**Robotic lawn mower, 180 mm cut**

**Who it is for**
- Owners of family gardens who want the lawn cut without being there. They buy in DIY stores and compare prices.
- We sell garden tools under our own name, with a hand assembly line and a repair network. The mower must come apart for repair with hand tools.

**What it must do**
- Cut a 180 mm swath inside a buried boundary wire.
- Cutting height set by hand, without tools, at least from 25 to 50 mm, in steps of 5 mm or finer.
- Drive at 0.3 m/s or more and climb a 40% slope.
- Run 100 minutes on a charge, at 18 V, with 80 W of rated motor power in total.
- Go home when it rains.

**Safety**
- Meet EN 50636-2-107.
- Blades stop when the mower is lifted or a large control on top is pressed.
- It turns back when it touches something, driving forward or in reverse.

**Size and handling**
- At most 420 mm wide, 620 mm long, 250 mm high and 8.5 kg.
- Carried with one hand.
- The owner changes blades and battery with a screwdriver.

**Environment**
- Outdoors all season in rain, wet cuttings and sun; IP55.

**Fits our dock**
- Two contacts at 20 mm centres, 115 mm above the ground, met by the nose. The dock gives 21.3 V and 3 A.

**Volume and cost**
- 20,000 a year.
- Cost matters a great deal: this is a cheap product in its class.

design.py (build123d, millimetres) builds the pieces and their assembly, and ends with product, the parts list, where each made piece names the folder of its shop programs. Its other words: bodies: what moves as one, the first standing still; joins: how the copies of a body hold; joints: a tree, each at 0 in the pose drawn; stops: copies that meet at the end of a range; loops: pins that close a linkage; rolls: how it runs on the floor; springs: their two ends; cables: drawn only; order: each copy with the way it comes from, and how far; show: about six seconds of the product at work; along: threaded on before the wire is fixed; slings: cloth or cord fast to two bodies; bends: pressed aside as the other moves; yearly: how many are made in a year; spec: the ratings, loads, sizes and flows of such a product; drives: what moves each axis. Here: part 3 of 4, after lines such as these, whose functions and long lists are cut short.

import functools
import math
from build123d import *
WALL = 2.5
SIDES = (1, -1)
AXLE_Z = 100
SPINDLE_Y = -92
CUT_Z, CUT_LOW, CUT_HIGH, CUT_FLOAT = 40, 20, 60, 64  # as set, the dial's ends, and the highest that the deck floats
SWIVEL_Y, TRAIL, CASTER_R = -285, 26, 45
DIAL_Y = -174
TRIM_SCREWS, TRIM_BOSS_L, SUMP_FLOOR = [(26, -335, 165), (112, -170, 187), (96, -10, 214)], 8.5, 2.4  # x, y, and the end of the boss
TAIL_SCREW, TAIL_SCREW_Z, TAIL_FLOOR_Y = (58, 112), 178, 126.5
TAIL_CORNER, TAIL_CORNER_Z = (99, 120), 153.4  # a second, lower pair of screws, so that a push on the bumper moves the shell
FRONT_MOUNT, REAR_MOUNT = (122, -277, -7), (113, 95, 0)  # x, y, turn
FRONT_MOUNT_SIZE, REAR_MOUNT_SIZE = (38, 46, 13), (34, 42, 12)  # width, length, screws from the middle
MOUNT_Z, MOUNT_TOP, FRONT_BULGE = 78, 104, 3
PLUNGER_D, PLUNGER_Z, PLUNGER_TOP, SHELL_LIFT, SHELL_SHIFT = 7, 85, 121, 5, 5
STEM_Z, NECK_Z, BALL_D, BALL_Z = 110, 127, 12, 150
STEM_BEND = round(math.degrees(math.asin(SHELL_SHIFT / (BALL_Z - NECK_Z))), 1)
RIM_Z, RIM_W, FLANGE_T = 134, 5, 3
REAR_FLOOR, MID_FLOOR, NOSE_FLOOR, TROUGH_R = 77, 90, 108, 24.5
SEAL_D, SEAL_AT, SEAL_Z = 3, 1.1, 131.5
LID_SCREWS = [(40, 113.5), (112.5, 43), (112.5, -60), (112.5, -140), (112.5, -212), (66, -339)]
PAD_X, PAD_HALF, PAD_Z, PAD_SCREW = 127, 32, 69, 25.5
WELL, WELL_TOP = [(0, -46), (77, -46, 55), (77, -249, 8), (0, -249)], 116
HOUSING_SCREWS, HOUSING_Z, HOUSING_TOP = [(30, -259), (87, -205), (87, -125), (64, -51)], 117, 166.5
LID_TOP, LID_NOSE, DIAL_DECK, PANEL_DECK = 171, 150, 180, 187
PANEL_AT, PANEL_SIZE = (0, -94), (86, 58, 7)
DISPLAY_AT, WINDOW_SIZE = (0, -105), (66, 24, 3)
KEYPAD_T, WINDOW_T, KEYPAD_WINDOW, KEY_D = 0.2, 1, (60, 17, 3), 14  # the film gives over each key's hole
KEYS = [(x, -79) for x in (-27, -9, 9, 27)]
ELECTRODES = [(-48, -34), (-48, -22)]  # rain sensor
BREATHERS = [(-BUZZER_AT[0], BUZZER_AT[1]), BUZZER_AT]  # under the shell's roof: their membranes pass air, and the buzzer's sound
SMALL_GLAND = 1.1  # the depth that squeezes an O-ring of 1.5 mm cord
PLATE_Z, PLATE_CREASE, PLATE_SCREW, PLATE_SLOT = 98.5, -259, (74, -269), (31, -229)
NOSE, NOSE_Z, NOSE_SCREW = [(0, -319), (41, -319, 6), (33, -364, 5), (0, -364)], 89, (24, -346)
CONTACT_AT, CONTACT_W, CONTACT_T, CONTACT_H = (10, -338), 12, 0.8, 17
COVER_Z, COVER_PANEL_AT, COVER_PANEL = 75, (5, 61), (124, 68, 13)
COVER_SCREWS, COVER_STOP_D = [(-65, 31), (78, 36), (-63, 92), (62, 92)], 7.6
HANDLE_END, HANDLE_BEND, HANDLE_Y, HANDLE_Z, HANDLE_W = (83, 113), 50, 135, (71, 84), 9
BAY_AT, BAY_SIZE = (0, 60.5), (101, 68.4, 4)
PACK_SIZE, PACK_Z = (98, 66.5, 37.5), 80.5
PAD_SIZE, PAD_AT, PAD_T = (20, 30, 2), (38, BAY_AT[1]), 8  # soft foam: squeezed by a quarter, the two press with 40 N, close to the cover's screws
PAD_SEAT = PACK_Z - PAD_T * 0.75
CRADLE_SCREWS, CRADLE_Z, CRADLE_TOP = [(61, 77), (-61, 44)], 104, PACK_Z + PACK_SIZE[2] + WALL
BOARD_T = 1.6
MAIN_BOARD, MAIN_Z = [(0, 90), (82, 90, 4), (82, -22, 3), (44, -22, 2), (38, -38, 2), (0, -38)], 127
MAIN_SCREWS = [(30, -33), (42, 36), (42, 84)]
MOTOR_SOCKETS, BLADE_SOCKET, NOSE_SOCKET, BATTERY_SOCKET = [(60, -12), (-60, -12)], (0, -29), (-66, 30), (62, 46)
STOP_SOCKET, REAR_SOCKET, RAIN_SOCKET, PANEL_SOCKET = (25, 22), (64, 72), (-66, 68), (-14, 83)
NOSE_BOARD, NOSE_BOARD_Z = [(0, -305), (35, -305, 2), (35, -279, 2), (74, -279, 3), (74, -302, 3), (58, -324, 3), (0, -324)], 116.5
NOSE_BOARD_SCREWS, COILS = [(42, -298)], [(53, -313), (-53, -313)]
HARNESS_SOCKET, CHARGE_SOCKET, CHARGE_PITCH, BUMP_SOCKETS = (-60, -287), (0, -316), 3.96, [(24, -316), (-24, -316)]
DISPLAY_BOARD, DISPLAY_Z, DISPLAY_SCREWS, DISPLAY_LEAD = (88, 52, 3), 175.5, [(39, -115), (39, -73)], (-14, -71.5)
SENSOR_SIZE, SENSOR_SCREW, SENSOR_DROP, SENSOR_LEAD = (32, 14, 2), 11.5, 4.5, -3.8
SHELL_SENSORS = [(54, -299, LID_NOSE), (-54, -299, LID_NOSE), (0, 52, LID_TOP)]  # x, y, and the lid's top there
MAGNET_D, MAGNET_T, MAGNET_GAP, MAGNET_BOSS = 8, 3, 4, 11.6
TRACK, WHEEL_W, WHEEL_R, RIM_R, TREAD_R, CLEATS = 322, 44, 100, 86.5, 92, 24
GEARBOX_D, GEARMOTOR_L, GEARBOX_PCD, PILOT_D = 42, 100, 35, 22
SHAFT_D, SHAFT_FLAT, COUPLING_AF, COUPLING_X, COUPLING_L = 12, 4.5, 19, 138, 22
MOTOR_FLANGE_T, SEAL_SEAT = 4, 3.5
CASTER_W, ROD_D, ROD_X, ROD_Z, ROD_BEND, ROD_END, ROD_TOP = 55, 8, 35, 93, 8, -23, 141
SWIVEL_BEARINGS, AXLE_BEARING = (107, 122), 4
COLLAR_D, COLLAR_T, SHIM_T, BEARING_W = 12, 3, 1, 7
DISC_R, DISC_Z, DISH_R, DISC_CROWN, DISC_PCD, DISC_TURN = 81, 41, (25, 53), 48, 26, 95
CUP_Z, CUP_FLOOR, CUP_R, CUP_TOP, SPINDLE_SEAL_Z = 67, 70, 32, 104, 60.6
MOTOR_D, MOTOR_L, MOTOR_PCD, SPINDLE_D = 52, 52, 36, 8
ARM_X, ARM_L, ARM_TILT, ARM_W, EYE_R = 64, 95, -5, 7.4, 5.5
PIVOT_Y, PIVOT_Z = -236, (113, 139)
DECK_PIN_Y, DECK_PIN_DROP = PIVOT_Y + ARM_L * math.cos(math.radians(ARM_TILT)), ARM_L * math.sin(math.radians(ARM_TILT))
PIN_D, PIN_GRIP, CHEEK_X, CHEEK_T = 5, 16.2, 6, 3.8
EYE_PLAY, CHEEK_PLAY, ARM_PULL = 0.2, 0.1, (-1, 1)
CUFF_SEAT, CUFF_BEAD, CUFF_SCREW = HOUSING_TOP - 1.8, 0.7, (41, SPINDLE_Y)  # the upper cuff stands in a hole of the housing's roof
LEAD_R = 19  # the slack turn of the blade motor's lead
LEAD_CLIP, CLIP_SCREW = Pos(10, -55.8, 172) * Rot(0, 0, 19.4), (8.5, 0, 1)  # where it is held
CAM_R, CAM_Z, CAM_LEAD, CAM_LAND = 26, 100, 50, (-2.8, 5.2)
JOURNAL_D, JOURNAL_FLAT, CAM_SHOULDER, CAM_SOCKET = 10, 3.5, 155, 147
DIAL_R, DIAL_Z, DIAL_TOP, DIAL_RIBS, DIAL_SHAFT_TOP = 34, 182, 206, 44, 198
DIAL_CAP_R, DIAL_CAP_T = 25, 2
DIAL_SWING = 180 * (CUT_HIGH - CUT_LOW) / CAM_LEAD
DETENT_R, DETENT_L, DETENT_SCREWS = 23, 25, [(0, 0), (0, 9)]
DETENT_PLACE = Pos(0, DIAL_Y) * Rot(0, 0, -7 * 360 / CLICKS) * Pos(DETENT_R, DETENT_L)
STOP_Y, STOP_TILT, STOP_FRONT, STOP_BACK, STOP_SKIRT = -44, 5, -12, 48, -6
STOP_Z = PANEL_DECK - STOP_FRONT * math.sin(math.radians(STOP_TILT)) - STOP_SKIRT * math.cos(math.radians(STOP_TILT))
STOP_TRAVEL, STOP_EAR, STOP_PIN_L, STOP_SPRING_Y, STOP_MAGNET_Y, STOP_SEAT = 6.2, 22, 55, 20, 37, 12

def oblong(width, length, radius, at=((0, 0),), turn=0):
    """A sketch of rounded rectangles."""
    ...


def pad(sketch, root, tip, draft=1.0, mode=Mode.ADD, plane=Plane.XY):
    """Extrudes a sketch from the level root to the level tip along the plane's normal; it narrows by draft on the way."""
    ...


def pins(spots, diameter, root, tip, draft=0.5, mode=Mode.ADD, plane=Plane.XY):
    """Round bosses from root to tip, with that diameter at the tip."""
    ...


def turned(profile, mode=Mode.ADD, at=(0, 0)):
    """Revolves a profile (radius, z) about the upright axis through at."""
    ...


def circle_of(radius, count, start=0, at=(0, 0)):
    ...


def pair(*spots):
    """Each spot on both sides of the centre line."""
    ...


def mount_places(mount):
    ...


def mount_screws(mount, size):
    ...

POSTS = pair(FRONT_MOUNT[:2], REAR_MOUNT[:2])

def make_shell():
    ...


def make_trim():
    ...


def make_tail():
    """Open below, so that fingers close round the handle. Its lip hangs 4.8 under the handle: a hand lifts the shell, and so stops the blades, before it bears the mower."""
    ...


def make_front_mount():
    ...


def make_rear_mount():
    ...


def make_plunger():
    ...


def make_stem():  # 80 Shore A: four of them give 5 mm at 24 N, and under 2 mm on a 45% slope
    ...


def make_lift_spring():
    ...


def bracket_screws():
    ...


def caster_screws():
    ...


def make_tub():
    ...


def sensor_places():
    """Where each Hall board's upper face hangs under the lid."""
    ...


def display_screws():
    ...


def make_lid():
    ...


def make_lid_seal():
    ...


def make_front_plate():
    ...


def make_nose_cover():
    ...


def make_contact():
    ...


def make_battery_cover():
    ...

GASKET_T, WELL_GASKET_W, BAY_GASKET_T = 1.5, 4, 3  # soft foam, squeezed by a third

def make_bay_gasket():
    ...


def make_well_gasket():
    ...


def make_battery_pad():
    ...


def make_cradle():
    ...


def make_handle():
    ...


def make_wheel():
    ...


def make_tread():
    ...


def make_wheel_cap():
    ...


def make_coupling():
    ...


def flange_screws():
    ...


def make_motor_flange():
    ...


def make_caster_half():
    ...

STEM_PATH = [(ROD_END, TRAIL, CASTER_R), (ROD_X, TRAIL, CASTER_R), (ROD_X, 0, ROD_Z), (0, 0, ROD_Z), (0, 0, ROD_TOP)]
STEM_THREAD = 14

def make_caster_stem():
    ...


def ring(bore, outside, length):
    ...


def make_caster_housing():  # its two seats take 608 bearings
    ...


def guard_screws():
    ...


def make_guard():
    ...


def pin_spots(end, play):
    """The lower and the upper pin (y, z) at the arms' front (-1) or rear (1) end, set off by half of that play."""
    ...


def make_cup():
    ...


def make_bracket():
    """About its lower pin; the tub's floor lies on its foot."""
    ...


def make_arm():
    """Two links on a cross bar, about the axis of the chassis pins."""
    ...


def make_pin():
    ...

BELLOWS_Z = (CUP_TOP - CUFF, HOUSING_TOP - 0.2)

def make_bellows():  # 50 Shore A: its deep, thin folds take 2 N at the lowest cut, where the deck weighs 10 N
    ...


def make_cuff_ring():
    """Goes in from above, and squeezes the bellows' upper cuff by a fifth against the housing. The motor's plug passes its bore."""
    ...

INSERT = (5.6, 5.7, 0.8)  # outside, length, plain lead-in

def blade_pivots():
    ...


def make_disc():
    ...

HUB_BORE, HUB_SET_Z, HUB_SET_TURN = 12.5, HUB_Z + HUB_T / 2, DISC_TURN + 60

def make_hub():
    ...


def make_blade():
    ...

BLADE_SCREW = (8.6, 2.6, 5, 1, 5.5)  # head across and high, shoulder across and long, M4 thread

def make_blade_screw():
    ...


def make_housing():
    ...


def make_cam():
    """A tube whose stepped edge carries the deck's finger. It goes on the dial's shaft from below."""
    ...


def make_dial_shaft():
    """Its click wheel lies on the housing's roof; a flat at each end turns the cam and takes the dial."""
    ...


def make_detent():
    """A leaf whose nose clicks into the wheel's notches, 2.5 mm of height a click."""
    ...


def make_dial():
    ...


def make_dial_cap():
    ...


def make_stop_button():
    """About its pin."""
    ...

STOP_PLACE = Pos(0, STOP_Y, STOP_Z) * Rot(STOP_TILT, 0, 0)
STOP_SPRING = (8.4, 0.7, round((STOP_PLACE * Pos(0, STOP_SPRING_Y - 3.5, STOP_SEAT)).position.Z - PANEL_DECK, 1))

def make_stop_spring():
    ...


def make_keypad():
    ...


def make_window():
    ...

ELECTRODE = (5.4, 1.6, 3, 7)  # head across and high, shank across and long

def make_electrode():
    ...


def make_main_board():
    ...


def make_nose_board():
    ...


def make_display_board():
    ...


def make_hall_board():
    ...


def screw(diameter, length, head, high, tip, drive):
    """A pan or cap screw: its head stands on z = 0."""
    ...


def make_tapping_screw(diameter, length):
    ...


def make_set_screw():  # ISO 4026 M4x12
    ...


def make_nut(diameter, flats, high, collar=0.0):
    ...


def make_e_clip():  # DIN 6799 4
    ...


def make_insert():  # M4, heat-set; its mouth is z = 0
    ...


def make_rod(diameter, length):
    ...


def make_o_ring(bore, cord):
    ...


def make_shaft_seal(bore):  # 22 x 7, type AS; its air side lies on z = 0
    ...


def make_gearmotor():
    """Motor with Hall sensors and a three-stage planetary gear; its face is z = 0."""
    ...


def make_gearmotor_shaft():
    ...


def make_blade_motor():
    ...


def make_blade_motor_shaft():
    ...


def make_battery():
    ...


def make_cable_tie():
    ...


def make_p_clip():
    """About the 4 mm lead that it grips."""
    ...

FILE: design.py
def make_ring_terminal():
    with BuildPart() as terminal:
        add(ring(3.2, 6.6, 0.8))
        pad(oblong(3, 6, 0, [(0, 5)]), 0, 0.8, 0)
        pad(oblong(3.4, 3.2, 1.5, [(0, 1.6)]), -5.5, -10, 0, plane=Plane.XZ)
    return terminal.part


# Keyed connectors, of another size for each use: length, width, the socket's height, and the plug's top over the board
MOTOR_CONNECTOR, BLADE_CONNECTOR, BATTERY_CONNECTOR = (18, 9.6, 12.8, 22), (22.2, 9.6, 12.8, 22), (13.8, 9.6, 12.8, 22)
LONG_CONNECTOR, STOP_CONNECTOR, SIGNAL_CONNECTOR, RAIN_CONNECTOR = (27.4, 5.8, 7, 10), (12.4, 5.8, 7, 10), (9.9, 5.8, 7, 10), (7.4, 5.8, 7, 10)
PANEL_CONNECTOR, CHARGE_CONNECTOR = (21.9, 4.5, 6, 8), (7.9, 8.5, 10.9, 16.5)


def make_socket(size):
    length, width, high, _ = size
    with BuildPart() as socket:
        pad(oblong(length, width, 0), 0, high, 0)
        pad(oblong(length - 1.6, width - 1.6, 0), high, 2, 0, Mode.SUBTRACT)
        pad(oblong(2, 2, 0, [(length / 4, width / 2)]), high, 3, 0, Mode.SUBTRACT)
    return socket.part


def make_plug(size):
    length, width, high, top = size
    with BuildPart() as plug:
        pad(oblong(length - 1.54, width - 1.54, 0), 2, high, 0)
        pad(oblong(length, width, 0.5), high, top, 0)
        pad(oblong(1.8, 1.6, 0, [(length / 4, width / 2 - 0.8)]), 3.2, high, 0)
    return plug.part


def make_coil():
    with BuildPart() as drum:
        turned([(0, 0), (5, 0), (5, 2.5), (4.5, 2.5), (4.5, 11.5), (5, 11.5), (5, 14, 0.8), (0, 14)])
    return drum.part


def make_display():
    with BuildPart() as display:
        pad(oblong(50.3, 19, 0), 0, 8, 0)
        for x in (-19, -6.3, 6.3, 19):
            pad(oblong(5, 1.2, 0, [(x, y) for y in (-6.4, 0, 6.4)]), 8, 7.8, 0, Mode.SUBTRACT)
            pad(oblong(1.2, 4.8, 0, [(x + 3.3 * a, 3.2 * b) for a in SIDES for b in SIDES]), 8, 7.8, 0, Mode.SUBTRACT)
    return display.part


def make_key_switch():
    with BuildPart() as switch:
        pad(oblong(6, 6, 0), 0, 3.5, 0)
        pad(oblong(9, 0.7, 0, [(0, 2.25), (0, -2.25)]), 0, 0.3, 0)
        pins([(0, 0)], 3.5, 3.5, 9.5, 0)
    return switch.part


def make_membrane():
    with BuildPart() as membrane:
        pins([(0, 0)], 12, 0, 0.3, 0)
    return membrane.part


# ---- Places

FLIP = Rot(180, 0, 0)
OUTBOARD = [Pos(0, 0, AXLE_Z) * Rot(0, 90 * s, 0) for s in SIDES]  # the left and the right axle
SPINDLE, CASTER = Pos(0, SPINDLE_Y), Pos(0, SWIVEL_Y)
CASTER_AXLE = Pos(0, SWIVEL_Y + TRAIL, CASTER_R) * Rot(0, 90, 0)
BLADES = [SPINDLE * Pos(x, y) for x, y in blade_pivots()]
ARM_PINS = [Pos(s * (ARM_X + PIN_GRIP / 2), y, z) * Rot(0, 90 * s, 0) for end in (-1, 1) for y, z in pin_spots(end, EYE_PLAY) for s in SIDES]
TERMINAL_Z = NOSE_FLOOR + WALL + 2.4  # between two nuts, so that no plastic lies in the joint
MAIN_TOP, NOSE_TOP, DISPLAY_TOP = MAIN_Z + BOARD_T, NOSE_BOARD_Z + BOARD_T, DISPLAY_Z + BOARD_T
LONG_SOCKETS = [Pos(*NOSE_SOCKET, MAIN_TOP) * Rot(0, 0, 90), Pos(*HARNESS_SOCKET, NOSE_TOP)]
SMALL_SOCKETS = [Pos(*REAR_SOCKET, MAIN_TOP), *[Pos(*at, NOSE_TOP) for at in BUMP_SOCKETS]]


def down(spots, z):
    return [Pos(x, y, z) for x, y in spots]


def up(spots, z):
    return [Pos(x, y, z) * FLIP for x, y in spots]


if __name__ == "__main__":
    tiny, small, small_9, medium, medium_13, medium_22, large = (make_tapping_screw(*size) for size in ((2.2, 6.5), (3, 8), (2.9, 9.5), (3.5, 9.5), (3.5, 13), (3.5, 22), (3.9, 13)))
    front_mount, rear_mount, plunger, stem, lift_spring = make_front_mount(), make_rear_mount(), make_plunger(), make_stem(), make_lift_spring()
    wheel, tread, wheel_cap, coupling, motor_flange = make_wheel(), make_tread(), make_wheel_cap(), make_coupling(), make_motor_flange()
    gearmotor, gearmotor_shaft, shaft_seal, flange_ring, shaft_ring = make_gearmotor(), make_gearmotor_shaft(), make_shaft_seal(SHAFT_D), make_o_ring(44, 2), make_o_ring(10, 2)
    gearbox_screw, wheel_screw, wheel_washer = screw(4, 10, 7, 4, 0.5, 3), screw(6, 16, 10, 6, 0.6, 5), ring(6.4, 18, 1.6)
    caster_half, inner_ring, outer_ring, caster_nut = make_caster_half(), ring(ROD_D, 12.5, BEARING_W), ring(12.6, 22, BEARING_W), make_nut(8, 13, 6.8, 2.4)
    collar, spacer, shim = ring(ROD_D + 0.05, COLLAR_D, COLLAR_T), ring(ROD_D + 0.2, COLLAR_D, 2 * AXLE_BEARING), ring(ROD_D + 0.05, COLLAR_D, SHIM_T)
    bracket, arm, pin, e_clip, cable_tie = make_bracket(), make_arm(), make_pin(), make_e_clip(), make_cable_tie()
    blade, blade_screw, insert, disc_screw, motor_screw = make_blade(), make_blade_screw(), make_insert(), screw(4, 10, 8, 3.1, 0.5, None), screw(4, 10, 7.6, 2.2, 0.5, 2.5)
    contact, contact_screw, terminal, contact_nut = make_contact(), screw(3, 12, 5.6, 2.4, 0.4, None), make_ring_terminal(), make_nut(3, 5.5, 2.4)
    contact_ring, caster_ring = make_o_ring(3, 1.5), make_o_ring(4, 1.5)
    battery_pad, hall_board, magnet, electrode, coil_drum, key_switch = make_battery_pad(), make_hall_board(), make_rod(MAGNET_D, MAGNET_T), make_electrode(), make_coil(), make_key_switch()
    motor_socket, long_socket, signal_socket = map(make_socket, (MOTOR_CONNECTOR, LONG_CONNECTOR, SIGNAL_CONNECTOR))
    motor_plug, long_plug, signal_plug = map(make_plug, (MOTOR_CONNECTOR, LONG_CONNECTOR, SIGNAL_CONNECTOR))
    bearings = [*[CASTER * Pos(0, 0, z) for z in SWIVEL_BEARINGS], CASTER_AXLE * Pos(0, 0, AXLE_BEARING), CASTER_AXLE * Pos(0, 0, -AXLE_BEARING - BEARING_W)]

    rod_ends = [CASTER * Pos(0, 0, SWIVEL_BEARINGS[1] + BEARING_W), CASTER_AXLE * FLIP * Pos(0, 0, AXLE_BEARING + BEARING_W)]
    bonded_seal, gearbox_seats = ring(4.5, 7, 1), [axle * at for axle in OUTBOARD for at in down(circle_of(GEARBOX_PCD / 2, 4), PAD_X + MOTOR_FLANGE_T)]
    motor_seats = [SPINDLE * at for at in up(circle_of(MOTOR_PCD / 2, 4, 45), CUP_Z)]
    wheel_seat = COUPLING_X + COUPLING_L + 3
    assembly = Compound(children=[
        Location() * make_tub(),  # Tub-1
        Location() * make_lid(),  # Lid-1
        Pos(0, 0, SEAL_Z) * make_lid_seal(),  # Lid seal-1
        *[at * large for at in down(pair(*LID_SCREWS), RIM_Z + FLANGE_T)],  # Lid screw
        Location() * make_front_plate(),  # Front plate-1
        *[at * medium_13 for at in up(pair(PLATE_SCREW), PLATE_Z + 3.5)],  # Plate screw
        Location() * make_nose_cover(),  # Nose cover-1
        *[at * medium_22 for at in up(pair(NOSE_SCREW), NOSE_Z + 4)],  # Nose screw
        *[at * contact for at in down(pair(CONTACT_AT), NOSE_FLOOR - CONTACT_T)],  # Contact
        *[at * contact_ring for at in down(pair(CONTACT_AT), NOSE_FLOOR + SMALL_GLAND / 2)],  # Contact O-ring
        *[at * contact_screw for at in up(pair(CONTACT_AT), NOSE_FLOOR - CONTACT_T)],  # Contact screw
        *[at * contact_nut for at in down(pair(CONTACT_AT), NOSE_FLOOR + WALL)],  # Contact nut
        *[at * Rot(0, 0, -s * 90) * terminal for s, at in zip(SIDES, down(pair(CONTACT_AT), TERMINAL_Z))],  # Ring terminal
        *[at * make_nut(3, 5.5, 2.4, 1.6) for at in down(pair(CONTACT_AT), TERMINAL_Z + 0.8)],  # Terminal nut
        Location() * make_battery_cover(),  # Battery cover-1
        Pos(0, 0, (COVER_Z + REAR_FLOOR - BAY_GASKET_T) / 2) * make_bay_gasket(),  # Bay gasket-1
        *[at * large for at in up(COVER_SCREWS, COVER_Z - WALL)],  # Cover screw
        Pos(*BAY_AT, PACK_Z) * make_battery(),  # Battery-1
        *[at * battery_pad for at in down(pair(PAD_AT), PAD_SEAT)],  # Battery pad
        Location() * make_cradle(),  # Cradle-1
        *[at * large for at in down(CRADLE_SCREWS, CRADLE_Z + 3)],  # Cradle screw
        Location() * make_handle(),  # Handle-1
        *[at * large for at in down(pair(HANDLE_END), HANDLE_Z[1] + WALL)],  # Handle screw

        *[axle * Pos(0, 0, PAD_X) * motor_flange for axle in OUTBOARD],  # Motor flange
        *[axle * Pos(0, 0, PAD_X + 0.78) * flange_ring for axle in OUTBOARD],  # Flange O-ring
        *[axle * Pos(0, 0, PAD_X) * gearmotor for axle in OUTBOARD],  # Gearmotor
        *[axle * Pos(0, 0, PAD_X) * gearmotor_shaft for axle in OUTBOARD],  # Gearmotor shaft
        *[axle * Pos(0, 0, PAD_X + SEAL_SEAT + 7) * FLIP * shaft_seal for axle in OUTBOARD],  # Shaft seal
        *[at * bonded_seal for at in gearbox_seats + motor_seats],  # Screw seal
        *[at * Pos(0, 0, 1) * gearbox_screw for at in gearbox_seats],  # Gearbox screw
        *[axle * at * large for axle in OUTBOARD for at in down(flange_screws(), PAD_X + MOTOR_FLANGE_T)],  # Flange screw
        *[axle * Pos(0, 0, COUPLING_X) * coupling for axle in OUTBOARD],  # Coupling
        *[axle * Pos(0, 0, TRACK / 2) * wheel for axle in OUTBOARD],  # Wheel
        *[axle * Pos(0, 0, TRACK / 2) * tread for axle in OUTBOARD],  # Tread
        *[axle * Pos(0, 0, TRACK / 2) * wheel_cap for axle in OUTBOARD],  # Wheel cap
        *[axle * Pos(0, 0, wheel_seat) * wheel_washer for axle in OUTBOARD],  # Wheel washer
        *[axle * Pos(0, 0, wheel_seat + 1.6) * wheel_screw for axle in OUTBOARD],  # Wheel screw

        CASTER * make_caster_housing(),  # Caster housing-1
        *[at * medium for at in down(caster_screws(), NOSE_FLOOR + WALL)],  # Caster screw
        *[at * caster_ring for at in down(caster_screws(), NOSE_FLOOR + SMALL_GLAND / 2)],  # Caster O-ring
        CASTER * make_caster_stem(),  # Caster stem-1
        *[at * collar for at in (bearings[0] * Pos(0, 0, -COLLAR_T), bearings[2] * Pos(0, 0, BEARING_W))],  # Collar
        *[at * inner_ring for at in bearings],  # Inner ring
        *[at * outer_ring for at in bearings],  # Outer ring
        *[at * Pos(0, 0, BEARING_W) * spacer for at in (bearings[0], bearings[3])],  # Bearing spacer
        *[at * shim for at in rod_ends],  # Shim
        *[at * Pos(0, 0, SHIM_T) * caster_nut for at in rod_ends],  # Caster nut
        *[at * caster_half for at in (CASTER_AXLE, CASTER_AXLE * FLIP)],  # Caster half

        *[Pos(s * ARM_X, PIVOT_Y, PIVOT_Z[0]) * bracket for s in SIDES],  # Bracket
        *[at * medium_13 for at in up(bracket_screws(), NOSE_FLOOR - 3)],  # Bracket screw
        *[Pos(0, PIVOT_Y, z) * Rot(ARM_TILT, 0, 0) * arm for z in PIVOT_Z],  # Arm
        *[at * pin for at in ARM_PINS],  # Pin
        *[at * Pos(0, 0, -PIN_GRIP - 0.72) * Rot(0, 0, 90) * e_clip for at in ARM_PINS],  # Pin clip
        Location() * make_cup(),  # Cup-1
        SPINDLE * Pos(0, 0, CUP_FLOOR - 0.78) * flange_ring,  # Motor O-ring-1
        SPINDLE * Pos(0, 0, CUP_FLOOR) * make_blade_motor(),  # Blade motor-1
        SPINDLE * Pos(0, 0, CUP_FLOOR) * Rot(0, 0, HUB_SET_TURN) * make_blade_motor_shaft(),  # Blade motor shaft-1
        SPINDLE * Pos(0, 0, SPINDLE_SEAL_Z) * make_shaft_seal(SPINDLE_D),  # Spindle seal-1
        *[at * Pos(0, 0, 1) * motor_screw for at in motor_seats],  # Motor screw
        SPINDLE * Pos(0, 0, BELLOWS_Z[0]) * make_bellows(),  # Bellows-1
        SPINDLE * Pos(0, 0, BELLOWS_Z[0] + 1.5) * cable_tie,  # Bellows tie-1
        Location() * make_guard(),  # Guard-1
        *[at * medium for at in up(guard_screws(), CUP_Z - WALL)],  # Guard screw
        SPINDLE * make_hub(),  # Hub-1
        SPINDLE * Rot(0, 0, HUB_SET_TURN) * Pos(SPINDLE_D / 2 + 11.5, 0, HUB_SET_Z) * Rot(0, 90, 0) * make_set_screw(),  # Set screw-1
        SPINDLE * make_disc(),  # Disc-1
        *[SPINDLE * at * disc_screw for at in up(circle_of(DISC_PCD / 2, 3, DISC_TURN), DISC_CROWN)],  # Disc screw
        *[at * Pos(0, 0, DISC_Z) * insert for at in BLADES],  # Insert
        *[at * Pos(0, 0, CUT_Z + 0.05) * blade for at in BLADES],  # Blade
        *[at * Pos(0, 0, CUT_Z) * FLIP * blade_screw for at in BLADES],  # Blade screw

        Location() * make_housing(),  # Housing-1
        Pos(0, 0, WELL_TOP - 0.25) * make_well_gasket(),  # Well gasket-1
        *[at * medium for at in down(pair(*HOUSING_SCREWS), HOUSING_Z + WALL)],  # Housing screw
        SPINDLE * Pos(0, 0, HOUSING_TOP) * make_cuff_ring(),  # Cuff ring-1
        *[at * small_9 for at in down(pair(CUFF_SCREW), HOUSING_TOP + 2)],  # Cuff screw
        Pos(0, DIAL_Y) * make_cam(),  # Cam-1
        Pos(0, DIAL_Y, CAM_SOCKET - WALL) * FLIP * large,  # Cam screw-1
        *[Pos(0, DIAL_Y, z) * shaft_ring for z in (HOUSING_TOP - 1.5, DIAL_DECK + 3.5)],  # Shaft O-ring
        DETENT_PLACE * Pos(0, 0, HOUSING_TOP) * make_detent(),  # Detent-1
        *[DETENT_PLACE * at * small_9 for at in down(DETENT_SCREWS, HOUSING_TOP + 2)],  # Detent screw
        LEAD_CLIP * make_p_clip(),  # Lead clip-1
        LEAD_CLIP * Pos(*CLIP_SCREW) * Pos(0, 0, 2) * small,  # Clip screw-1
        Pos(0, DIAL_Y) * make_dial_shaft(),  # Dial shaft-1
        Pos(0, DIAL_Y) * make_dial(),  # Dial-1
        Pos(0, DIAL_Y, DIAL_SHAFT_TOP + WALL) * medium,  # Dial screw-1
        Pos(0, DIAL_Y, DIAL_TOP - DIAL_CAP_T) * make_dial_cap(),  # Dial cap-1

        STOP_PLACE * make_stop_button(),  # Stop button-1
        STOP_PLACE * Pos(-STOP_PIN_L / 2, 0) * Rot(0, 90, 0) * make_rod(3, STOP_PIN_L),  # Stop pin-1
        Pos(0, STOP_Y + STOP_SPRING_Y - 1, PANEL_DECK) * make_stop_spring(),  # Stop spring-1
        *[at * magnet for at in (*[Pos(x, y, z + MAGNET_GAP) for x, y, z in SHELL_SENSORS], STOP_PLACE * Pos(0, STOP_MAGNET_Y, STOP_SKIRT + 1))],  # Magnet
        Pos(*PANEL_AT, PANEL_DECK - KEYPAD_T) * make_keypad(),  # Keypad-1
        Pos(*DISPLAY_AT, PANEL_DECK - KEYPAD_T - WINDOW_T) * make_window(),  # Window-1
        *[at * electrode for at in down(ELECTRODES, PANEL_DECK)],  # Electrode
        *[at * make_membrane() for at in down(BREATHERS, LID_TOP - WALL - 0.3)],  # Vent membrane

        Pos(0, 0, MAIN_Z) * make_main_board(),  # Main board-1
        Pos(0, 0, NOSE_BOARD_Z) * make_nose_board(),  # Nose board-1
        Pos(0, 0, DISPLAY_Z) * make_display_board(),  # Display board-1
        *[Pos(x, y, z - BOARD_T) * hall_board for x, y, z in sensor_places()],  # Hall board
        *[at * small for at in (*down(pair(*MAIN_SCREWS), MAIN_TOP), *down(pair(*NOSE_BOARD_SCREWS), NOSE_TOP), *up(display_screws(), DISPLAY_Z))],  # Board screw
        *[Pos(x + s * SENSOR_SCREW, y, z - BOARD_T) * FLIP * tiny for x, y, z in sensor_places() for s in SIDES],  # Sensor screw
        Pos(*DISPLAY_AT, DISPLAY_TOP) * make_display(),  # Display-1
        *[at * key_switch for at in down(KEYS, DISPLAY_TOP)],  # Key switch
        *[at * coil_drum for at in down(COILS, NOSE_TOP)],  # Boundary coil
        *[at * motor_socket for at in down(MOTOR_SOCKETS, MAIN_TOP)],  # Motor socket
        *[at * motor_plug for at in down(MOTOR_SOCKETS, MAIN_TOP)],  # Motor plug
        Pos(*BATTERY_SOCKET, MAIN_Z) * FLIP * make_socket(BATTERY_CONNECTOR),  # Battery socket-1
        Pos(*BATTERY_SOCKET, MAIN_Z) * FLIP * make_plug(BATTERY_CONNECTOR),  # Battery plug-1
        Pos(*BLADE_SOCKET, MAIN_TOP) * make_socket(BLADE_CONNECTOR),  # Blade socket-1
        Pos(*BLADE_SOCKET, MAIN_TOP) * make_plug(BLADE_CONNECTOR),  # Blade plug-1
        Pos(*PANEL_SOCKET, MAIN_TOP) * make_socket(PANEL_CONNECTOR),  # Panel socket-1
        Pos(*PANEL_SOCKET, MAIN_TOP) * make_plug(PANEL_CONNECTOR),  # Panel plug-1
        Pos(*STOP_SOCKET, MAIN_TOP) * make_socket(STOP_CONNECTOR),  # Stop socket-1
        Pos(*STOP_SOCKET, MAIN_TOP) * make_plug(STOP_CONNECTOR),  # Stop plug-1
        Pos(*RAIN_SOCKET, MAIN_TOP) * make_socket(RAIN_CONNECTOR),  # Rain socket-1
        Pos(*RAIN_SOCKET, MAIN_TOP) * make_plug(RAIN_CONNECTOR),  # Rain plug-1
        Pos(*CHARGE_SOCKET, NOSE_TOP) * make_socket(CHARGE_CONNECTOR),  # Charge socket-1
        Pos(*CHARGE_SOCKET, NOSE_TOP) * make_plug(CHARGE_CONNECTOR),  # Charge plug-1
        *[at * long_socket for at in LONG_SOCKETS],  # Long socket
        *[at * long_plug for at in LONG_SOCKETS],  # Long plug
        *[at * signal_socket for at in SMALL_SOCKETS],  # Signal socket
        *[at * signal_plug for at in SMALL_SOCKETS],  # Signal plug

        *[at * front_mount for at in mount_places(FRONT_MOUNT)],  # Front mount
        *[at * rear_mount for at in mount_places(REAR_MOUNT)],  # Rear mount
        *[at * medium for at in up(mount_screws(FRONT_MOUNT, FRONT_MOUNT_SIZE) + mount_screws(REAR_MOUNT, REAR_MOUNT_SIZE), MOUNT_Z + 4)],  # Mount screw
        *[at * plunger for at in down(POSTS, PLUNGER_Z)],  # Plunger
        *[at * lift_spring for at in down(POSTS, PLUNGER_Z + WALL)],  # Lift spring
        *[at * stem for at in down(POSTS, STEM_Z)],  # Stem
        Location() * make_shell(),  # Shell-1
        Location() * make_trim(),  # Trim-1
        *[at * medium for x, y, z in TRIM_SCREWS for at in up(pair((x, y)), z - SUMP_FLOOR)],  # Trim screw
        Location() * make_tail(),  # Tail-1
        *[at * large for spot, z in ((TAIL_SCREW, TAIL_SCREW_Z), (TAIL_CORNER, TAIL_CORNER_Z)) for at in up(pair(spot), z - 2.75)],  # Tail screw
    ])


def made(name, material, finish, **words):
    return {name: {"folder": name.lower().replace(" ", "_"), "material": material, "finish": finish, **words}}


def bought(names, what, **words):
    return {name: {"bought": what, **words} for name in names.split(", ")}


def connector(use, what):
    return {f"{use} {half}": {"bought": f"{what}, {part}", "material": "PA6", "finish": "white plastic"} for half, part in (("socket", "board header"), ("plug", "crimp terminals in their housing"))}


def copies(name, *numbers):
    """copies("Pin", 4) is Pin-1 to Pin-4; copies("Pin", 5, 8) is Pin-5 to Pin-8."""
    return [f"{name}-{k}" for k in range(numbers[0] if len(numbers) > 1 else 1, numbers[-1] + 1)]


def tapped(spots, diameter, pitch, mouth, floor):
    return [{"male": False, "d": diameter, "pitch": pitch, "from": [x, y, mouth], "to": [x, y, floor]} for x, y in spots]


def put(names, way=None, travel=40, **words):
    step = {"put": [names] if isinstance(names, str) else names, **words}
    return {**step, "from": way, "travel": travel} if way else step


def hinge(name, on, moves, at, axis, **words):
    return {"name": name, "type": "hinge", "on": on, "moves": moves, "at": list(at), "axis": axis, **words}


def lead(diameter, finish, *points):
    """A cable through (x, y, z, way), on the chassis unless a body's name comes first."""
    return {"d": diameter, "finish": finish, "through": [[p[0] if len(p) > 4 else "chassis", list(p[-4:-1]), list(p[-1])] for p in points]}


def sensor_lead(start, *way, plug):
    """Supply, signal and ground of a Hall board, side by side; their loop lets the lid be lifted to unplug them."""
    def beside(at, x, z):
        return at[0] + x, at[1], at[2] + z

    return [lead(1.2, f"{colour} rubber", (*beside(start, 2.5 * k, 0), NZ), *[(*beside(p, 0.9 * k, 1.3 * k), p[3]) for p in way], (*beside(plug, 2.5 * k, 0), NZ))
            for k, colour in enumerate(("red", "white", "black"), -1)]


def arm_angle(cut):
    """The arms' turn from the drawn pose that brings the blades to that height."""
    return round(math.degrees(math.asin((DECK_PIN_DROP + cut - CUT_Z) / ARM_L)) - ARM_TILT, 2)


def dial_angle(cut):
    return 360 * (CUT_Z - cut) / CAM_LEAD


def setting(cut):
    """The dial and the deck on their way through that height of cut."""
    return {"height dial": dial_angle(cut), "deck float": arm_angle(cut + 0.7)}


BLACK, GREY, ORANGE = "#1f2022 plastic", "#3b3d40 plastic", "#f26a16 plastic"
X, Y, Z, NX, NY, NZ = [1, 0, 0], [0, 1, 0], [0, 0, 1], [-1, 0, 0], [0, -1, 0], [0, 0, -1]
GEARMOTOR = "brushless planetary gear motor 42 mm, 18 V 15 W, 120 : 1, 33 rpm, 3 N m, Hall sensors"
STAINLESS = {"material": "stainless steel 304", "finish": "stainless steel"}
BEARING = "ball bearing 608-2RS, 8 x 22 x 7, sealed"
BLADE_MOTOR = "brushless motor 52 mm, 18 V 50 W, 2800 rpm, 0.17 N m, Hall sensors, sealed ball bearings"
POWER_TOP, SIGNAL_TOP, NOSE_PLUG_TOP = MAIN_TOP + MOTOR_CONNECTOR[3], MAIN_TOP + SIGNAL_CONNECTOR[3], NOSE_TOP + SIGNAL_CONNECTOR[3]
MAIN_SOCKETS = [*copies("Motor socket", 2), *[f"{use} socket-1" for use in ("Blade", "Long", "Panel", "Stop", "Signal", "Rain")]]
NOSE_SOCKETS = ["Long socket-2", "Charge socket-1", *copies("Signal socket", 2, 3)]
SENSORS = [(x, y + SENSOR_LEAD, z - BOARD_T) for x, y, z in sensor_places()]


def wheel_steps(k, way):
    drive = [put(f"Motor flange-{k}"), put(f"Flange O-ring-{k}", [-way[0], 0, 0], 10), put([f"Gearmotor-{k}", f"Gearmotor shaft-{k}"], [-way[0], 0, 0], 50),
             *[put(copies(name, 4 * k - 3, 4 * k), way, 20) for name in ("Screw seal", "Gearbox screw")], put(f"Shaft seal-{k}", way, 35)]
    wheel = [put(f"Wheel-{k}"), put(f"Tread-{k}", way, 50)]  # the tread is moulded in place on the rim
    return ([{"group": f"drive {k}", "steps": drive}, put(f"@drive {k}", way, 110), put(copies("Flange screw", 4 * k - 3, 4 * k), way, 20)],
            [put(f"Coupling-{k}", way, 30), {"group": f"wheel {k}", "steps": wheel}, put(f"@wheel {k}", way, 30), put(f"Wheel washer-{k}", way, 30), put(f"Wheel screw-{k}", way, 40), put(f"Wheel cap-{k}", way, 20)])


def pin_steps(first):
    return [put([f"Pin-{first}", f"Pin-{first + 2}"], X, 25), put([f"Pin-{first + 1}", f"Pin-{first + 3}"], NX, 25), put(copies("Pin clip", first, first + 3), NY if first == 1 else Z, 10)]


(LEFT_DRIVE, LEFT_WHEEL), (RIGHT_DRIVE, RIGHT_WHEEL) = wheel_steps(1, X), wheel_steps(2, NX)

product = {
    "name": "Robotic lawn mower, 180 mm cut",
    "yearly": 20000,
    "pieces": {
        **made("Shell", "PP", "#2b2d30 plastic"), **made("Trim", "PP", ORANGE), **made("Tail", "PP", "#2b2d30 plastic"),
        **made("Tub", "PP-GF30", BLACK), **made("Lid", "ASA", GREY), **made("Front plate", "PP", "#2b2d30 plastic"), **made("Nose cover", "PP", "#2b2d30 plastic"),
        **made("Battery cover", "PP-GF30", BLACK), **made("Cradle", "PP-GF30", BLACK), **made("Handle", "PP-GF30", "#2b2d30 plastic"),
        **made("Bay gasket", "foam", "black foam"), **made("Well gasket", "foam", "black foam"), **made("Battery pad", "foam", "grey foam"),
        **made("Contact", "phosphor bronze", "nickel"), **made("Electrode", "stainless steel 304", "stainless steel"),
        **made("Front mount", "PP-GF30", BLACK), **made("Rear mount", "PP-GF30", BLACK), **made("Plunger", "acetal (POM)", "white plastic"),
        **made("Stem", "rubber EPDM", "black rubber"), **made("Lift spring", "stainless steel 304", "stainless steel"),
        **made("Motor flange", "PA6-GF30", BLACK), **made("Coupling", "sintered stainless steel", "stainless steel"),
        **made("Wheel", "PP", ORANGE), **made("Tread", "TPE", "#2a2c2e rubber"), **made("Wheel cap", "ASA", GREY),
        **made("Caster housing", "PA6-GF30", BLACK), **made("Caster half", "PP", GREY),
        **made("Caster stem", "stainless steel 304", "stainless steel", threads=[
            {"male": True, "d": ROD_D, "pitch": 1.25, "from": list(STEM_PATH[0]), "to": [ROD_END + STEM_THREAD, TRAIL, CASTER_R]},
            {"male": True, "d": ROD_D, "pitch": 1.25, "from": [0, 0, ROD_TOP], "to": [0, 0, ROD_TOP - STEM_THREAD]}]),
        **made("Bracket", "PA6-GF30", BLACK), **made("Arm", "PA6-GF30", BLACK), **made("Pin", "stainless steel 304", "stainless steel"),
        **made("Cup", "PP-GF30", BLACK), **made("Bellows", "rubber EPDM", "black rubber"), **made("Guard", "PP-GF30", "#2b2d30 plastic"),
        **made("Hub", "aluminium 6061-T6", "black anodised"), **made("Disc", "PA6-GF30", "#34363a plastic"),
        **made("Blade", "stainless steel 420", "stainless steel"),
        **made("Blade screw", "bolt steel 23MnB4", "black zinc", threads=[{"male": True, "d": 4, "pitch": 0.7, "from": [0, 0, -sum(BLADE_SCREW[3:])], "to": [0, 0, -BLADE_SCREW[3]]}]),
        **made("Housing", "PP-GF30", BLACK), **made("Cam", "acetal (POM)", "white plastic"), **made("Cuff ring", "PP-GF30", BLACK),
        **made("Dial shaft", "PA6", BLACK), **made("Detent", "acetal (POM)", "white plastic", flexible=True),
        **made("Dial", "ASA", ORANGE), **made("Dial cap", "ASA", ORANGE),
        **made("Stop button", "ASA", "#d8203c plastic"), **made("Stop spring", "stainless steel 304", "stainless steel"),
        **made("Keypad", "PET", "#46484b plastic"), **made("Window", "PC", "clear"),
        **made("Main board", "FR4", "green"), **made("Nose board", "FR4", "green"), **made("Display board", "FR4", "green"), **made("Hall board", "FR4", "green"),

        **bought("Gearmotor", GEARMOTOR, material="steel", finish="zinc steel", grams=560, threads=tapped(circle_of(GEARBOX_PCD / 2, 4), 4, 0.7, 0, -8)),
        **bought("Gearmotor shaft", GEARMOTOR, material="steel", finish="steel", grams=40,
                 threads=tapped([(0, 0)], 6, 1, COUPLING_X + COUPLING_L - PAD_X - 0.5, COUPLING_X + COUPLING_L - PAD_X - 15.5)),
        **bought("Blade motor", BLADE_MOTOR, material="steel", finish="zinc steel", grams=460, threads=tapped(circle_of(MOTOR_PCD / 2, 4, 45), 4, 0.7, 0, 7)),
        **bought("Blade motor shaft", BLADE_MOTOR, material="steel", finish="steel", grams=22),
        **bought("Battery", "lithium-ion battery pack 18 V 7 Ah, 5S2P 18650 of 3.5 Ah, with protection board and thermistor", material="lithium-ion cells", finish="blue plastic", grams=540),
        **bought("Shaft seal", "rotary shaft seal 12 x 22 x 7, type AS, nbr", material="rubber", finish="black rubber", grams=4.1),
        **bought("Spindle seal", "rotary shaft seal 8 x 22 x 7, type AS, nbr", material="rubber", finish="black rubber", grams=4.6),
        **bought("Lid seal", "silicone foam cord 3 mm", material="foam", finish="white foam", grams=4),
        **bought("Screw seal", "bonded seal M4, 4.5 x 7 x 1, stainless with nbr lip", material="stainless steel 304", finish="stainless steel"),
        **bought("Lead clip", "P-clip 4 mm, nylon", material="PA6", finish="white plastic"),
        **bought("Flange O-ring, Motor O-ring", "ORING 44x2"), **bought("Shaft O-ring", "ORING 10x2"), **bought("Contact O-ring", "ORING 3x1.5"), **bought("Caster O-ring", "ORING 4x1.5"),
        **bought("Inner ring", BEARING, material="steel", finish="steel", grams=3.5), **bought("Outer ring", BEARING, material="steel", finish="steel", grams=8.5),
        **bought("Collar", "spacer ring 8 x 12 x 3, stainless", material="stainless steel 304", finish="stainless steel"),
        **bought("Bearing spacer", "spacer sleeve 8 x 12 x 8, stainless", material="stainless steel 304", finish="stainless steel"),
        **bought("Shim", "shim ring 8 x 12 x 1, stainless", material="stainless steel 304", finish="stainless steel"),
        **bought("Bellows tie", "cable tie 3.6 x 250, nylon", material="PA6", finish="white plastic", flexible=True),
        **bought("Vent membrane", "self-adhesive vent patch 12 mm, membrane on polyester", material="PET", finish="white plastic"),
        **bought("Insert", "knurled heat-set insert M4 x 5.7, brass", material="brass", finish="brass", threads=tapped([(0, 0)], 4, 0.7, INSERT[2], INSERT[1])),
        **bought("Magnet", "neodymium disc magnet 8 x 3, N40, south face marked", material="neodymium", finish="chrome", grams=1.1),
        **bought("Pin clip", "DIN6799 4", **STAINLESS), **bought("Stop pin", f"ISO2338 3x{STOP_PIN_L}", **STAINLESS),
        **bought("Lid screw, Cradle screw, Handle screw, Flange screw, Tail screw", "TAPPING 3.9x13", finish="black zinc"), **bought("Bracket screw", "TAPPING 3.5x13", finish="black zinc"),
        **bought("Cover screw, Cam screw", "TAPPING 3.9x13", finish="stainless steel"), **bought("Plate screw", "TAPPING 3.5x13", finish="stainless steel"),
        **bought("Nose screw", "TAPPING 3.5x22", finish="stainless steel"),
        **bought("Caster screw, Guard screw, Housing screw, Dial screw, Mount screw, Trim screw", "TAPPING 3.5x9.5", finish="black zinc"),
        **bought("Board screw, Clip screw", "TAPPING 3x8"), **bought("Sensor screw", "TAPPING 2.2x6.5"), **bought("Detent screw, Cuff screw", "TAPPING 2.9x9.5"),
        **bought("Gearbox screw", "ISO4762 M4x10", **STAINLESS), **bought("Wheel screw", "ISO4762 M6x16", **STAINLESS),
        **bought("Motor screw", "ISO7380 M4x10", **STAINLESS), **bought("Disc screw", "ISO7045 M4x10", **STAINLESS), **bought("Contact screw", "ISO7045 M3x12", material="brass", finish="nickel"),
        **bought("Set screw", "ISO4026 M4x12", **STAINLESS), **bought("Caster nut", "ISO7040 M8"),
        **bought("Contact nut", "ISO4032 M3", material="brass", finish="nickel"), **bought("Terminal nut", "ISO10511 M3"),
        **bought("Wheel washer", "large washer ISO7093 M6, 18 x 1.6", material="steel", finish="zinc steel"),
        **bought("Ring terminal", "bare ring terminal 1 mm2, M3", material="copper", finish="tin"),
        **bought("Display", "four-digit seven-segment LED display 14 mm, green", material="PC", finish="#16301c plastic", grams=8),
        **bought("Key switch", "tactile switch 6 x 6 x 9.5, surface mount, 1.6 N, 24 V", material="PA6", finish="black plastic", grams=0.34),
        **bought("Boundary coil", "ferrite drum coil 100 mH, 10 x 14", material="ferrite", finish="copper", grams=4),
        **connector("Motor", "Mini-Fit connector 2 x 4, 9 A"), **connector("Blade", "Mini-Fit connector 2 x 5, 9 A"), **connector("Battery", "Mini-Fit connector 2 x 3, 9 A a pin"),
        **connector("Long", "XH connector, 10 pins, 3 A"), **connector("Panel", "PH connector, 10 pins, 2 A"), **connector("Stop", "XH connector, 4 pins, 3 A"),
        **connector("Signal", "XH connector, 3 pins, 3 A"), **connector("Rain", "XH connector, 2 pins, 3 A"), **connector("Charge", "VH connector, 2 pins, 10 A"),
    },
    "bodies": {
        "chassis": ["Tub-1"],
        **{f"{side} wheel": [f"{name}-{k}" for name in ("Wheel", "Tread", "Wheel cap", "Coupling", "Gearmotor shaft", "Wheel washer", "Wheel screw")] for k, side in ((1, "left"), (2, "right"))},
        "caster fork": ["Caster stem-1", *copies("Inner ring", 4), *[f"{name}-{k}" for name in ("Collar", "Bearing spacer", "Shim", "Caster nut") for k in (1, 2)]],
        "caster wheel": [*copies("Caster half", 2), *copies("Outer ring", 3, 4)],
        "lower arm": ["Arm-1"], "upper arm": ["Arm-2"],
        "deck": ["Cup-1", "Motor O-ring-1", "Blade motor-1", "Spindle seal-1", "Guard-1", "Bellows-1", "Bellows tie-1", *copies("Screw seal", 9, 12), *copies("Motor screw", 4), *copies("Guard screw", 5),
                 *copies("Pin", 5, 8), *copies("Pin clip", 5, 8)],
        "spindle": ["Blade motor shaft-1", "Hub-1", "Set screw-1", "Disc-1", *copies("Disc screw", 3), *copies("Insert", 3), *copies("Blade screw", 3)],
        **{f"blade {k}": [f"Blade-{k}"] for k in (1, 2, 3)},
        "dial": ["Dial-1", "Dial shaft-1", "Dial screw-1", "Dial cap-1", "Cam-1", "Cam screw-1"],
        "stop button": ["Stop button-1", "Stop pin-1", "Magnet-4"],
        "plungers": copies("Plunger", 4), **{f"stem {k}": [f"Stem-{k}"] for k in (1, 2, 3, 4)},
        "shell": ["Shell-1", "Trim-1", "Tail-1", *copies("Trim screw", 6), *copies("Tail screw", 4), *copies("Magnet", 3)],
    },
    # Wheel, gearbox, motor, disc, blade and set screws go in with thread locker, for which the joins have no word
    "joins": [
        *[[f"{a}-{k}", f"{b}-{k}", how] for k in (1, 2) for a, b, how in (("Tread", "Wheel", "overmould"), ("Wheel cap", "Wheel", "snap"),
                                                                         ("Shaft seal", "Motor flange", "press"), ("Contact screw", "Contact", "solder"))],
        *[[f"Collar-{k}", "Caster stem-1", "weld"] for k in (1, 2)], ["Caster half-1", "Caster half-2", "weld"],
        *[[f"Outer ring-{k}", seat, "press"] for k, seat in enumerate(("Caster housing-1", "Caster housing-1", "Caster half-1", "Caster half-2"), 1)],
        *[[name, "Disc-1", "press"] for name in copies("Insert", 3)], ["Bellows tie-1", "Bellows-1", "tie"], ["Bellows-1", "Cup-1", "press"], ["Spindle seal-1", "Cup-1", "press"],
        ["Dial cap-1", "Dial-1", "snap"], ["Stop pin-1", "Stop button-1", "snap"], ["Magnet-4", "Stop button-1", "glue"],
        *[[name, "Shell-1", "snap"] for name in copies("Magnet", 3)], *[[f"Stem-{k}", f"Plunger-{k}", "snap"] for k in (1, 2, 3, 4)],
        ["Keypad-1", "Lid-1", "glue"], ["Window-1", "Lid-1", "glue"], *[[name, "Lid-1", "glue"] for name in (*copies("Vent membrane", 2), *copies("Electrode", 2))],
        *[[name, "Display board-1", "solder"] for name in ("Display-1", *copies("Key switch", 4))],
        *[[name, "Main board-1", "solder"] for name in (*MAIN_SOCKETS, "Battery socket-1")],
        *[[name, "Nose board-1", "solder"] for name in (*copies("Boundary coil", 2), *NOSE_SOCKETS)],
        *[[name.replace("socket", "plug"), name, "press"] for name in (*MAIN_SOCKETS, *NOSE_SOCKETS, "Battery socket-1")],
    ],

    "joints": [
        *[hinge(f"{side} drive", "chassis", f"{side} wheel", (s * PAD_X, 0, AXLE_Z), X) for s, side in zip(SIDES, ("left", "right"))],
        hinge("caster swivel", "chassis", "caster fork", (0, SWIVEL_Y, SWIVEL_BEARINGS[1]), Z),
        hinge("caster roll", "caster fork", "caster wheel", (0, SWIVEL_Y + TRAIL, CASTER_R), X),
        # The deck's weight lays its finger on the cam, so the dial lifts and lowers it, and it floats only upward from there.
        hinge("height dial", "chassis", "dial", (0, DIAL_Y, DIAL_DECK), Z, range=[-DIAL_SWING, DIAL_SWING], after={"deck float": arm_angle(CUT_FLOAT)}, holds_by=["Detent-1", "Dial shaft-1"]),
        hinge("deck float", "chassis", "lower arm", (0, PIVOT_Y, PIVOT_Z[0]), X, range=[arm_angle(CUT_LOW), arm_angle(CUT_FLOAT)], after={"height dial": dial_angle(CUT_LOW)}, holds_by="load"),
        hinge("upper arm", "chassis", "upper arm", (0, PIVOT_Y, PIVOT_Z[1]), X),
        hinge("deck level", "lower arm", "deck", (0, DECK_PIN_Y, PIVOT_Z[0] + DECK_PIN_DROP), X),
        hinge("spindle", "deck", "spindle", (0, SPINDLE_Y, CUP_FLOOR), Z),
        *[hinge(f"blade {k}", "spindle", f"blade {k}", (x, SPINDLE_Y + y, CUT_Z), Z) for k, (x, y) in enumerate(blade_pivots(), 1)],
        hinge("stop", "chassis", "stop button", (0, STOP_Y, STOP_Z), X, range=[-STOP_TRAVEL, 0]),
        {"name": "shell lift", "type": "slide", "on": "chassis", "moves": "plungers", "at": [*POSTS[0], MOUNT_TOP], "axis": Z, "range": [0, SHELL_LIFT]},
        hinge("shell shift", "plungers", "stem 1", (*POSTS[0], NECK_Z), NX, range=[-STEM_BEND, STEM_BEND], flexes="Stem-1"),
        *[hinge(f"stem {k}", "plungers", f"stem {k}", (*POSTS[k - 1], NECK_Z), NX, flexes=f"Stem-{k}") for k in (2, 3, 4)],
        hinge("shell socket", "stem 1", "shell", (*POSTS[0], BALL_Z), X),
    ],
    "loops": [{"between": ["upper arm", "deck"], "at": [0, DECK_PIN_Y, PIVOT_Z[1] + DECK_PIN_DROP], "axis": X},
              *[{"type": "ball", "between": [f"stem {k}", "shell"], "at": [*POSTS[k - 1], BALL_Z], "axis": X} for k in (2, 3, 4)]],
    "stops": [*[{"joint": "height dial", "at": s * DIAL_SWING, "between": ["Dial-1", "Lid-1"]} for s in SIDES],
              *[{"joint": "stop", "at": at, "between": ["Stop button-1", "Lid-1"]} for at in (-STOP_TRAVEL, 0)],
              *[{"joint": "shell shift", "at": s * STEM_BEND, "between": ["Shell-1", "Lid-1"]} for s in SIDES],
              {"joint": "shell lift", "at": 0, "between": ["Plunger-1", "Front mount-1"]}, {"joint": "shell lift", "at": SHELL_LIFT, "between": ["Plunger-1", "Tub-1"]}],
    "bends": [["Detent-1", "Dial shaft-1"]],
    "slings": [["Bellows-1", "deck", "chassis"]],  # a rubber bellows, which folds and never comes taut
    "springs": [*[{"copy": f"Lift spring-{k}", "from": ["plungers", [x, y, PLUNGER_Z + WALL]], "to": ["chassis", [x, y, MOUNT_TOP]]} for k, (x, y) in enumerate(POSTS, 1)],
                {"copy": "Stop spring-1", "from": ["chassis", [0, STOP_Y + STOP_SPRING_Y - 1, PANEL_DECK]], "to": ["stop button", [0, STOP_Y + STOP_SPRING_Y - 1, PANEL_DECK + STOP_SPRING[2]]]}],
    "drives": [*[{"joint": f"{side} drive", "by": [f"Gearmotor-{k}", f"Gearmotor shaft-{k}"], "rated": 3, "peak": 6, "speed": 198} for k, side in ((1, "left"), (2, "right"))],
               {"joint": "spindle", "by": ["Blade motor-1", "Blade motor shaft-1"], "rated": 0.17, "peak": 0.4, "speed": 16800}],
    "rolls": {"along": NY, "wheels": [["left drive", "Tread-1"], ["right drive", "Tread-2"], ["caster roll", "Caster half-1"]]},  # it also steers, by the two wheels' speeds
    # Rails: 18 V (15 to 21), 12.3 A at the motors' peaks, from the pack through a 15 A fuse and two MOSFETs side by side; 5 V 0.5 A from the main board's step-down converter;
    # 3.3 V 0.4 A and 12 V 20 mA (gate drive) from its regulators.
    # On and off: the power key turns those MOSFETs on and the controller holds them. At the next press, or at 15 V, it lets go: every rail and bridge is dead, and the pack gives nothing.
    # The motors start only after the PIN.
    # Charging: 21.3 V 3 A from the dock by the two contacts, their wires, the nose board and the nose harness, through a 5 A fuse, a shunt, a MOSFET and a diode (21 V at the pack).
    # The dock wakes the controller, which ends the charge at 0.25 A and refuses it outside 0 to 45 C at the pack's thermistor.
    # The pack has its own protection, and its plug is reached through the battery bay.
    # Wheel motors (1.2 A, 2.4 A peak) and blade motor (3.3 A, 7.5 A peak): a controller and six MOSFETs each on the main board; the motor's lead holds its phases and Hall sensors.
    # A motor whose Hall signal stands still for half a second is switched off. The controller takes the enable away for 0.2 ms before it brakes or reverses one.
    # The Hall boards are linear, 1.65 V and 30 mV a mT, and rise under a south pole: every magnet goes in with its marked south face down.
    # STOP: pressing brings its magnet from 11 to 30 mT at Hall board 4 (2.0 to 2.55 V). Outside 1.76 to 2.22 V (pressed, magnet lost or reversed, lead broken) two comparators
    # take the enable from all three bridges; the controller reads the same line, brakes the motors, and stays stopped until the keys restart it.
    # Bump and lift: at a bump 15 mT falls to 10 and no further, as the lid's fences stop each magnet 5 mm off; a lift of the nose, or by the handle, brings it under 7.5. Under 8.5 for 0.1 s stops the blades.
    # Hall boards 1 and 2 reach the controller's analogue inputs by the nose board and the nose harness, Hall board 3 straight. Tilt: accelerometer on the main board.
    # Boundary wire: two coils and their amplifier on the nose board, by the nose harness. Rain: two electrodes, a wire each. Display and keys: the panel lead.
    # Each lead from the lid has a loop that lets it stand 85 mm over the tub, clear of the dial's shaft, while they are plugged in or out.
    "cables": [
        *[lead(d, colour, (PACK_SIZE[0] / 2, 31 + k, z, X), (82, 31 + k, z, X), (96 - k, 45, z, Y), (82, 59 - k, z, NX), (BATTERY_SOCKET[0] + x + 11, BATTERY_SOCKET[1] + y + 4, z - 2, [-0.8, -0.6, 0]),
               (BATTERY_SOCKET[0] + x, BATTERY_SOCKET[1] + y, MAIN_Z - BATTERY_CONNECTOR[3], Z))  # slack enough to lay the pack beside its bay before it is unplugged
          for d, colour, x, y, k, z in ((2, "red rubber", 4.2, 2.1, 0, 99), (2, "red rubber", 0, 2.1, 0, 96.5), (1.2, "white rubber", -4.2, 2.1, 0, 94.5),
                                        (2, "black rubber", 4.2, -2.1, 3, 99), (2, "black rubber", 0, -2.1, 3, 96.5))],
        *[lead(4, "black rubber", (s * (PAD_X - GEARMOTOR_L), 0, 108, [-s, 0, 0]), (s * 13, -14, 108, NY), (s * 27, -28, 108, [s, 0, 0]), (s * 45, -32, 108, [s * 0.92, -0.4, 0]), (x, y - 27, 124, Z),
               (x, y - 27, POWER_TOP, Z), (x, y - 13.5, POWER_TOP + 13.5, Y), (x, y, POWER_TOP, NZ)) for s, (x, y) in zip(SIDES, MOTOR_SOCKETS)],
        lead(4, "black rubber", ("deck", LEAD_R, SPINDLE_Y, CUP_FLOOR + MOTOR_L, [0, 0.9, 0.45]), ("deck", 0, SPINDLE_Y + LEAD_R, 132, [-1, 0, 0.25]), (0, SPINDLE_Y - LEAD_R, 152, [1, 0, 0.35]),
             (LEAD_R, SPINDLE_Y, HOUSING_TOP - 1, [0, 0.88, 0.48]), *[(*(LEAD_CLIP * Pos(0, along)).position, tuple(Plane(LEAD_CLIP).y_dir)) for along in (-15, 11)],
             (*BLADE_SOCKET, POWER_TOP + 6, NZ), (*BLADE_SOCKET, POWER_TOP, NZ)),
        lead(4, "grey rubber", (*NOSE_SOCKET, SIGNAL_TOP, Z), (-77, 18, 155, [-0.6, -0.8, 0]), (-90, -25, 146, NY), (-90, -225, 142, NY), (-81, -256, 142, [0.4, -0.9, 0]), (-69, -275, 142, [0.6, -0.8, 0]),
             (*HARNESS_SOCKET, NOSE_PLUG_TOP, NZ)),
        lead(4, "grey rubber", (*DISPLAY_LEAD, DISPLAY_Z, [0, 0.8, -0.6]), (-14, -55, 172, Y), (-14, 18, 163, Y), (-34, 38, 160, NX), (-54, 18, 157, NY), (-34, -2, 154, X), (-14, 18, 151, Y),
             (-14, 70, 150, Y), (*PANEL_SOCKET, MAIN_TOP + PANEL_CONNECTOR[3], NZ)),
        *sensor_lead(SENSORS[3], (12, -10, 168, X), (40, 2, 162, [0.8, 0.6, 0]), (68, 30, 157, Y), (50, 48, 153, NX), (25, 32, 147, NY), plug=(STOP_SOCKET[0] - 1.25, STOP_SOCKET[1], SIGNAL_TOP)),
        *sensor_lead(SENSORS[2], (4, 56, 152, Y), (10, 82, 156, [0.6, 0.8, 0]), (36, 94, 158, X), (66, 94, 156, X), (79, 76, 154, NY), (72, 56, 151, NX), (64, 64, 147, Y), plug=(*REAR_SOCKET, SIGNAL_TOP)),
        *[wire for k, s in enumerate(SIDES) for wire in sensor_lead(SENSORS[k], (s * 54, -295, 134.5, Y), (s * 52, -280, 134.5, Y), (s * 38, -267, 134.5, [-s, 0, 0]),
                                                                    (s * 24, -281, 134.5, NY), (s * 24, -309, 134.5, NY), plug=(*BUMP_SOCKETS[k], NOSE_PLUG_TOP))],
        *[lead(1.2, "blue rubber", (x, y, PANEL_DECK - ELECTRODE[3], NZ), (x - 4, y + 14, 172 - s, Y), *[(u, v, z - s, way) for u, v, z, way in (
            (-66, 44, 163, Y), (-66, 80, 161, Y), (-53, 93, 159, X), (-40, 78, 157, NY), (-55, 50, 153, NX), (-66, 59, 149, Y))], (RAIN_SOCKET[0] + 1.25 * s, RAIN_SOCKET[1], SIGNAL_TOP, NZ))
          for s, (x, y) in zip(SIDES, ELECTRODES)],
        *[lead(1.8, colour, (s * (CONTACT_AT[0] + 10), CONTACT_AT[1], TERMINAL_Z + 1.6, [s, 0, 0]), (s * 26.5, CONTACT_AT[1], 121.4, Z), (s * 12, -324, 143, [-s * 0.75, 0.66, 0]),
               (s * CHARGE_PITCH / 2, CHARGE_SOCKET[1], NOSE_TOP + CHARGE_CONNECTOR[3], NZ)) for s, colour in zip(SIDES, ("red rubber", "black rubber"))],
    ],
    "order": [
        put("Tub-1"), *LEFT_DRIVE, *RIGHT_DRIVE,
        {"group": "deck", "steps": [
            put("Cup-1"), put("Spindle seal-1", Z, 45), put("Motor O-ring-1", Z, 45), put(["Blade motor-1", "Blade motor shaft-1"], Z, 60),
            put(copies("Screw seal", 9, 12), NZ, 25), put(copies("Motor screw", 4), NZ, 25), put("Hub-1", NZ, 20), put("Set screw-1", [*circle_of(1, 1, HUB_SET_TURN)[0], 0], 20),
            put("Bellows-1", Z, 50), put("Bellows tie-1", in_place="tied"), put(copies("Arm", 2), NY, 25), *pin_steps(5), put(copies("Bracket", 2), NY, 20), *pin_steps(1)]},
        put("@deck", NZ, 100), put(copies("Bracket screw", 4), NZ, 20), put("Well gasket-1", Z, 70),
        put("Housing-1", Z, 80), put(copies("Housing screw", 8), Z, 60), put("Cuff ring-1", Z, 20), put(copies("Cuff screw", 2), Z, 15),
        put("Shaft O-ring-1", Z, 15), put("Dial shaft-1", Z, 30), put("Cam-1", NZ, 100), put("Cam screw-1", NZ, 100),
        put("Detent-1", Z, 15), put(copies("Detent screw", 2), Z, 15), put("Lead clip-1", Z, 15), put("Clip screw-1", Z, 15),
        *[step for k in (1, 2) for step in ({"group": f"contact {k}", "steps": [put(f"Contact-{k}"), put(f"Contact screw-{k}", NZ, 15), put(f"Contact O-ring-{k}", Z, 12)]}, put(f"@contact {k}", NZ, 30))],
        *[put(copies(name, 2), Z, 30) for name in ("Contact nut", "Ring terminal", "Terminal nut")],
        put("Front plate-1", NZ, 30), put(copies("Plate screw", 2), NZ, 25), put("Nose cover-1", NZ, 30), put(copies("Nose screw", 2), NZ, 30),
        {"group": "caster", "steps": [
            put("Caster stem-1"), put("Collar-1", Z, 45), put("Collar-2", NX, 45),
            {"group": "caster wheel", "steps": [put("Caster half-1"), put(["Inner ring-3", "Outer ring-3"], X, 30), put("Caster half-2", NX, 10), put("Bearing spacer-2", NX, 35),
                                                put(["Inner ring-4", "Outer ring-4"], NX, 30)]},
            put("@caster wheel", NX, 60), put("Shim-2", NX, 25), put("Caster nut-2", NX, 25),
            {"group": "swivel", "steps": [put("Caster housing-1"), put(["Inner ring-1", "Outer ring-1"], NZ, 20), put("Bearing spacer-1", Z, 20), put(["Inner ring-2", "Outer ring-2"], Z, 15)]},
            put("@swivel", Z, 45), put("Shim-1", Z, 20), put("Caster nut-1", Z, 20), put(copies("Caster O-ring", 2), Z, 40)]},
        put("@caster", NZ, 55), put(copies("Caster screw", 2), Z, 40),
        put("Handle-1", NZ, 20), put(copies("Handle screw", 2), Z, 70), put("Cradle-1", Z, 40), put(copies("Cradle screw", 2), Z, 40),
        {"group": "nose board", "steps": [put("Nose board-1"), put([*copies("Boundary coil", 2), *NOSE_SOCKETS], Z, 10)]},
        put("@nose board", Z, 40), put(copies("Board screw", 7, 8), Z, 30),
        {"group": "main board", "steps": [put("Main board-1"), put(MAIN_SOCKETS, Z, 10), put("Battery socket-1", NZ, 10)]},
        put("@main board", Z, 45), put(copies("Board screw", 6), Z, 45),
        put([*copies("Motor plug", 2), "Blade plug-1", *copies("Long plug", 2), "Charge plug-1"], Z, 30), put("Lid seal-1", Z, 70),
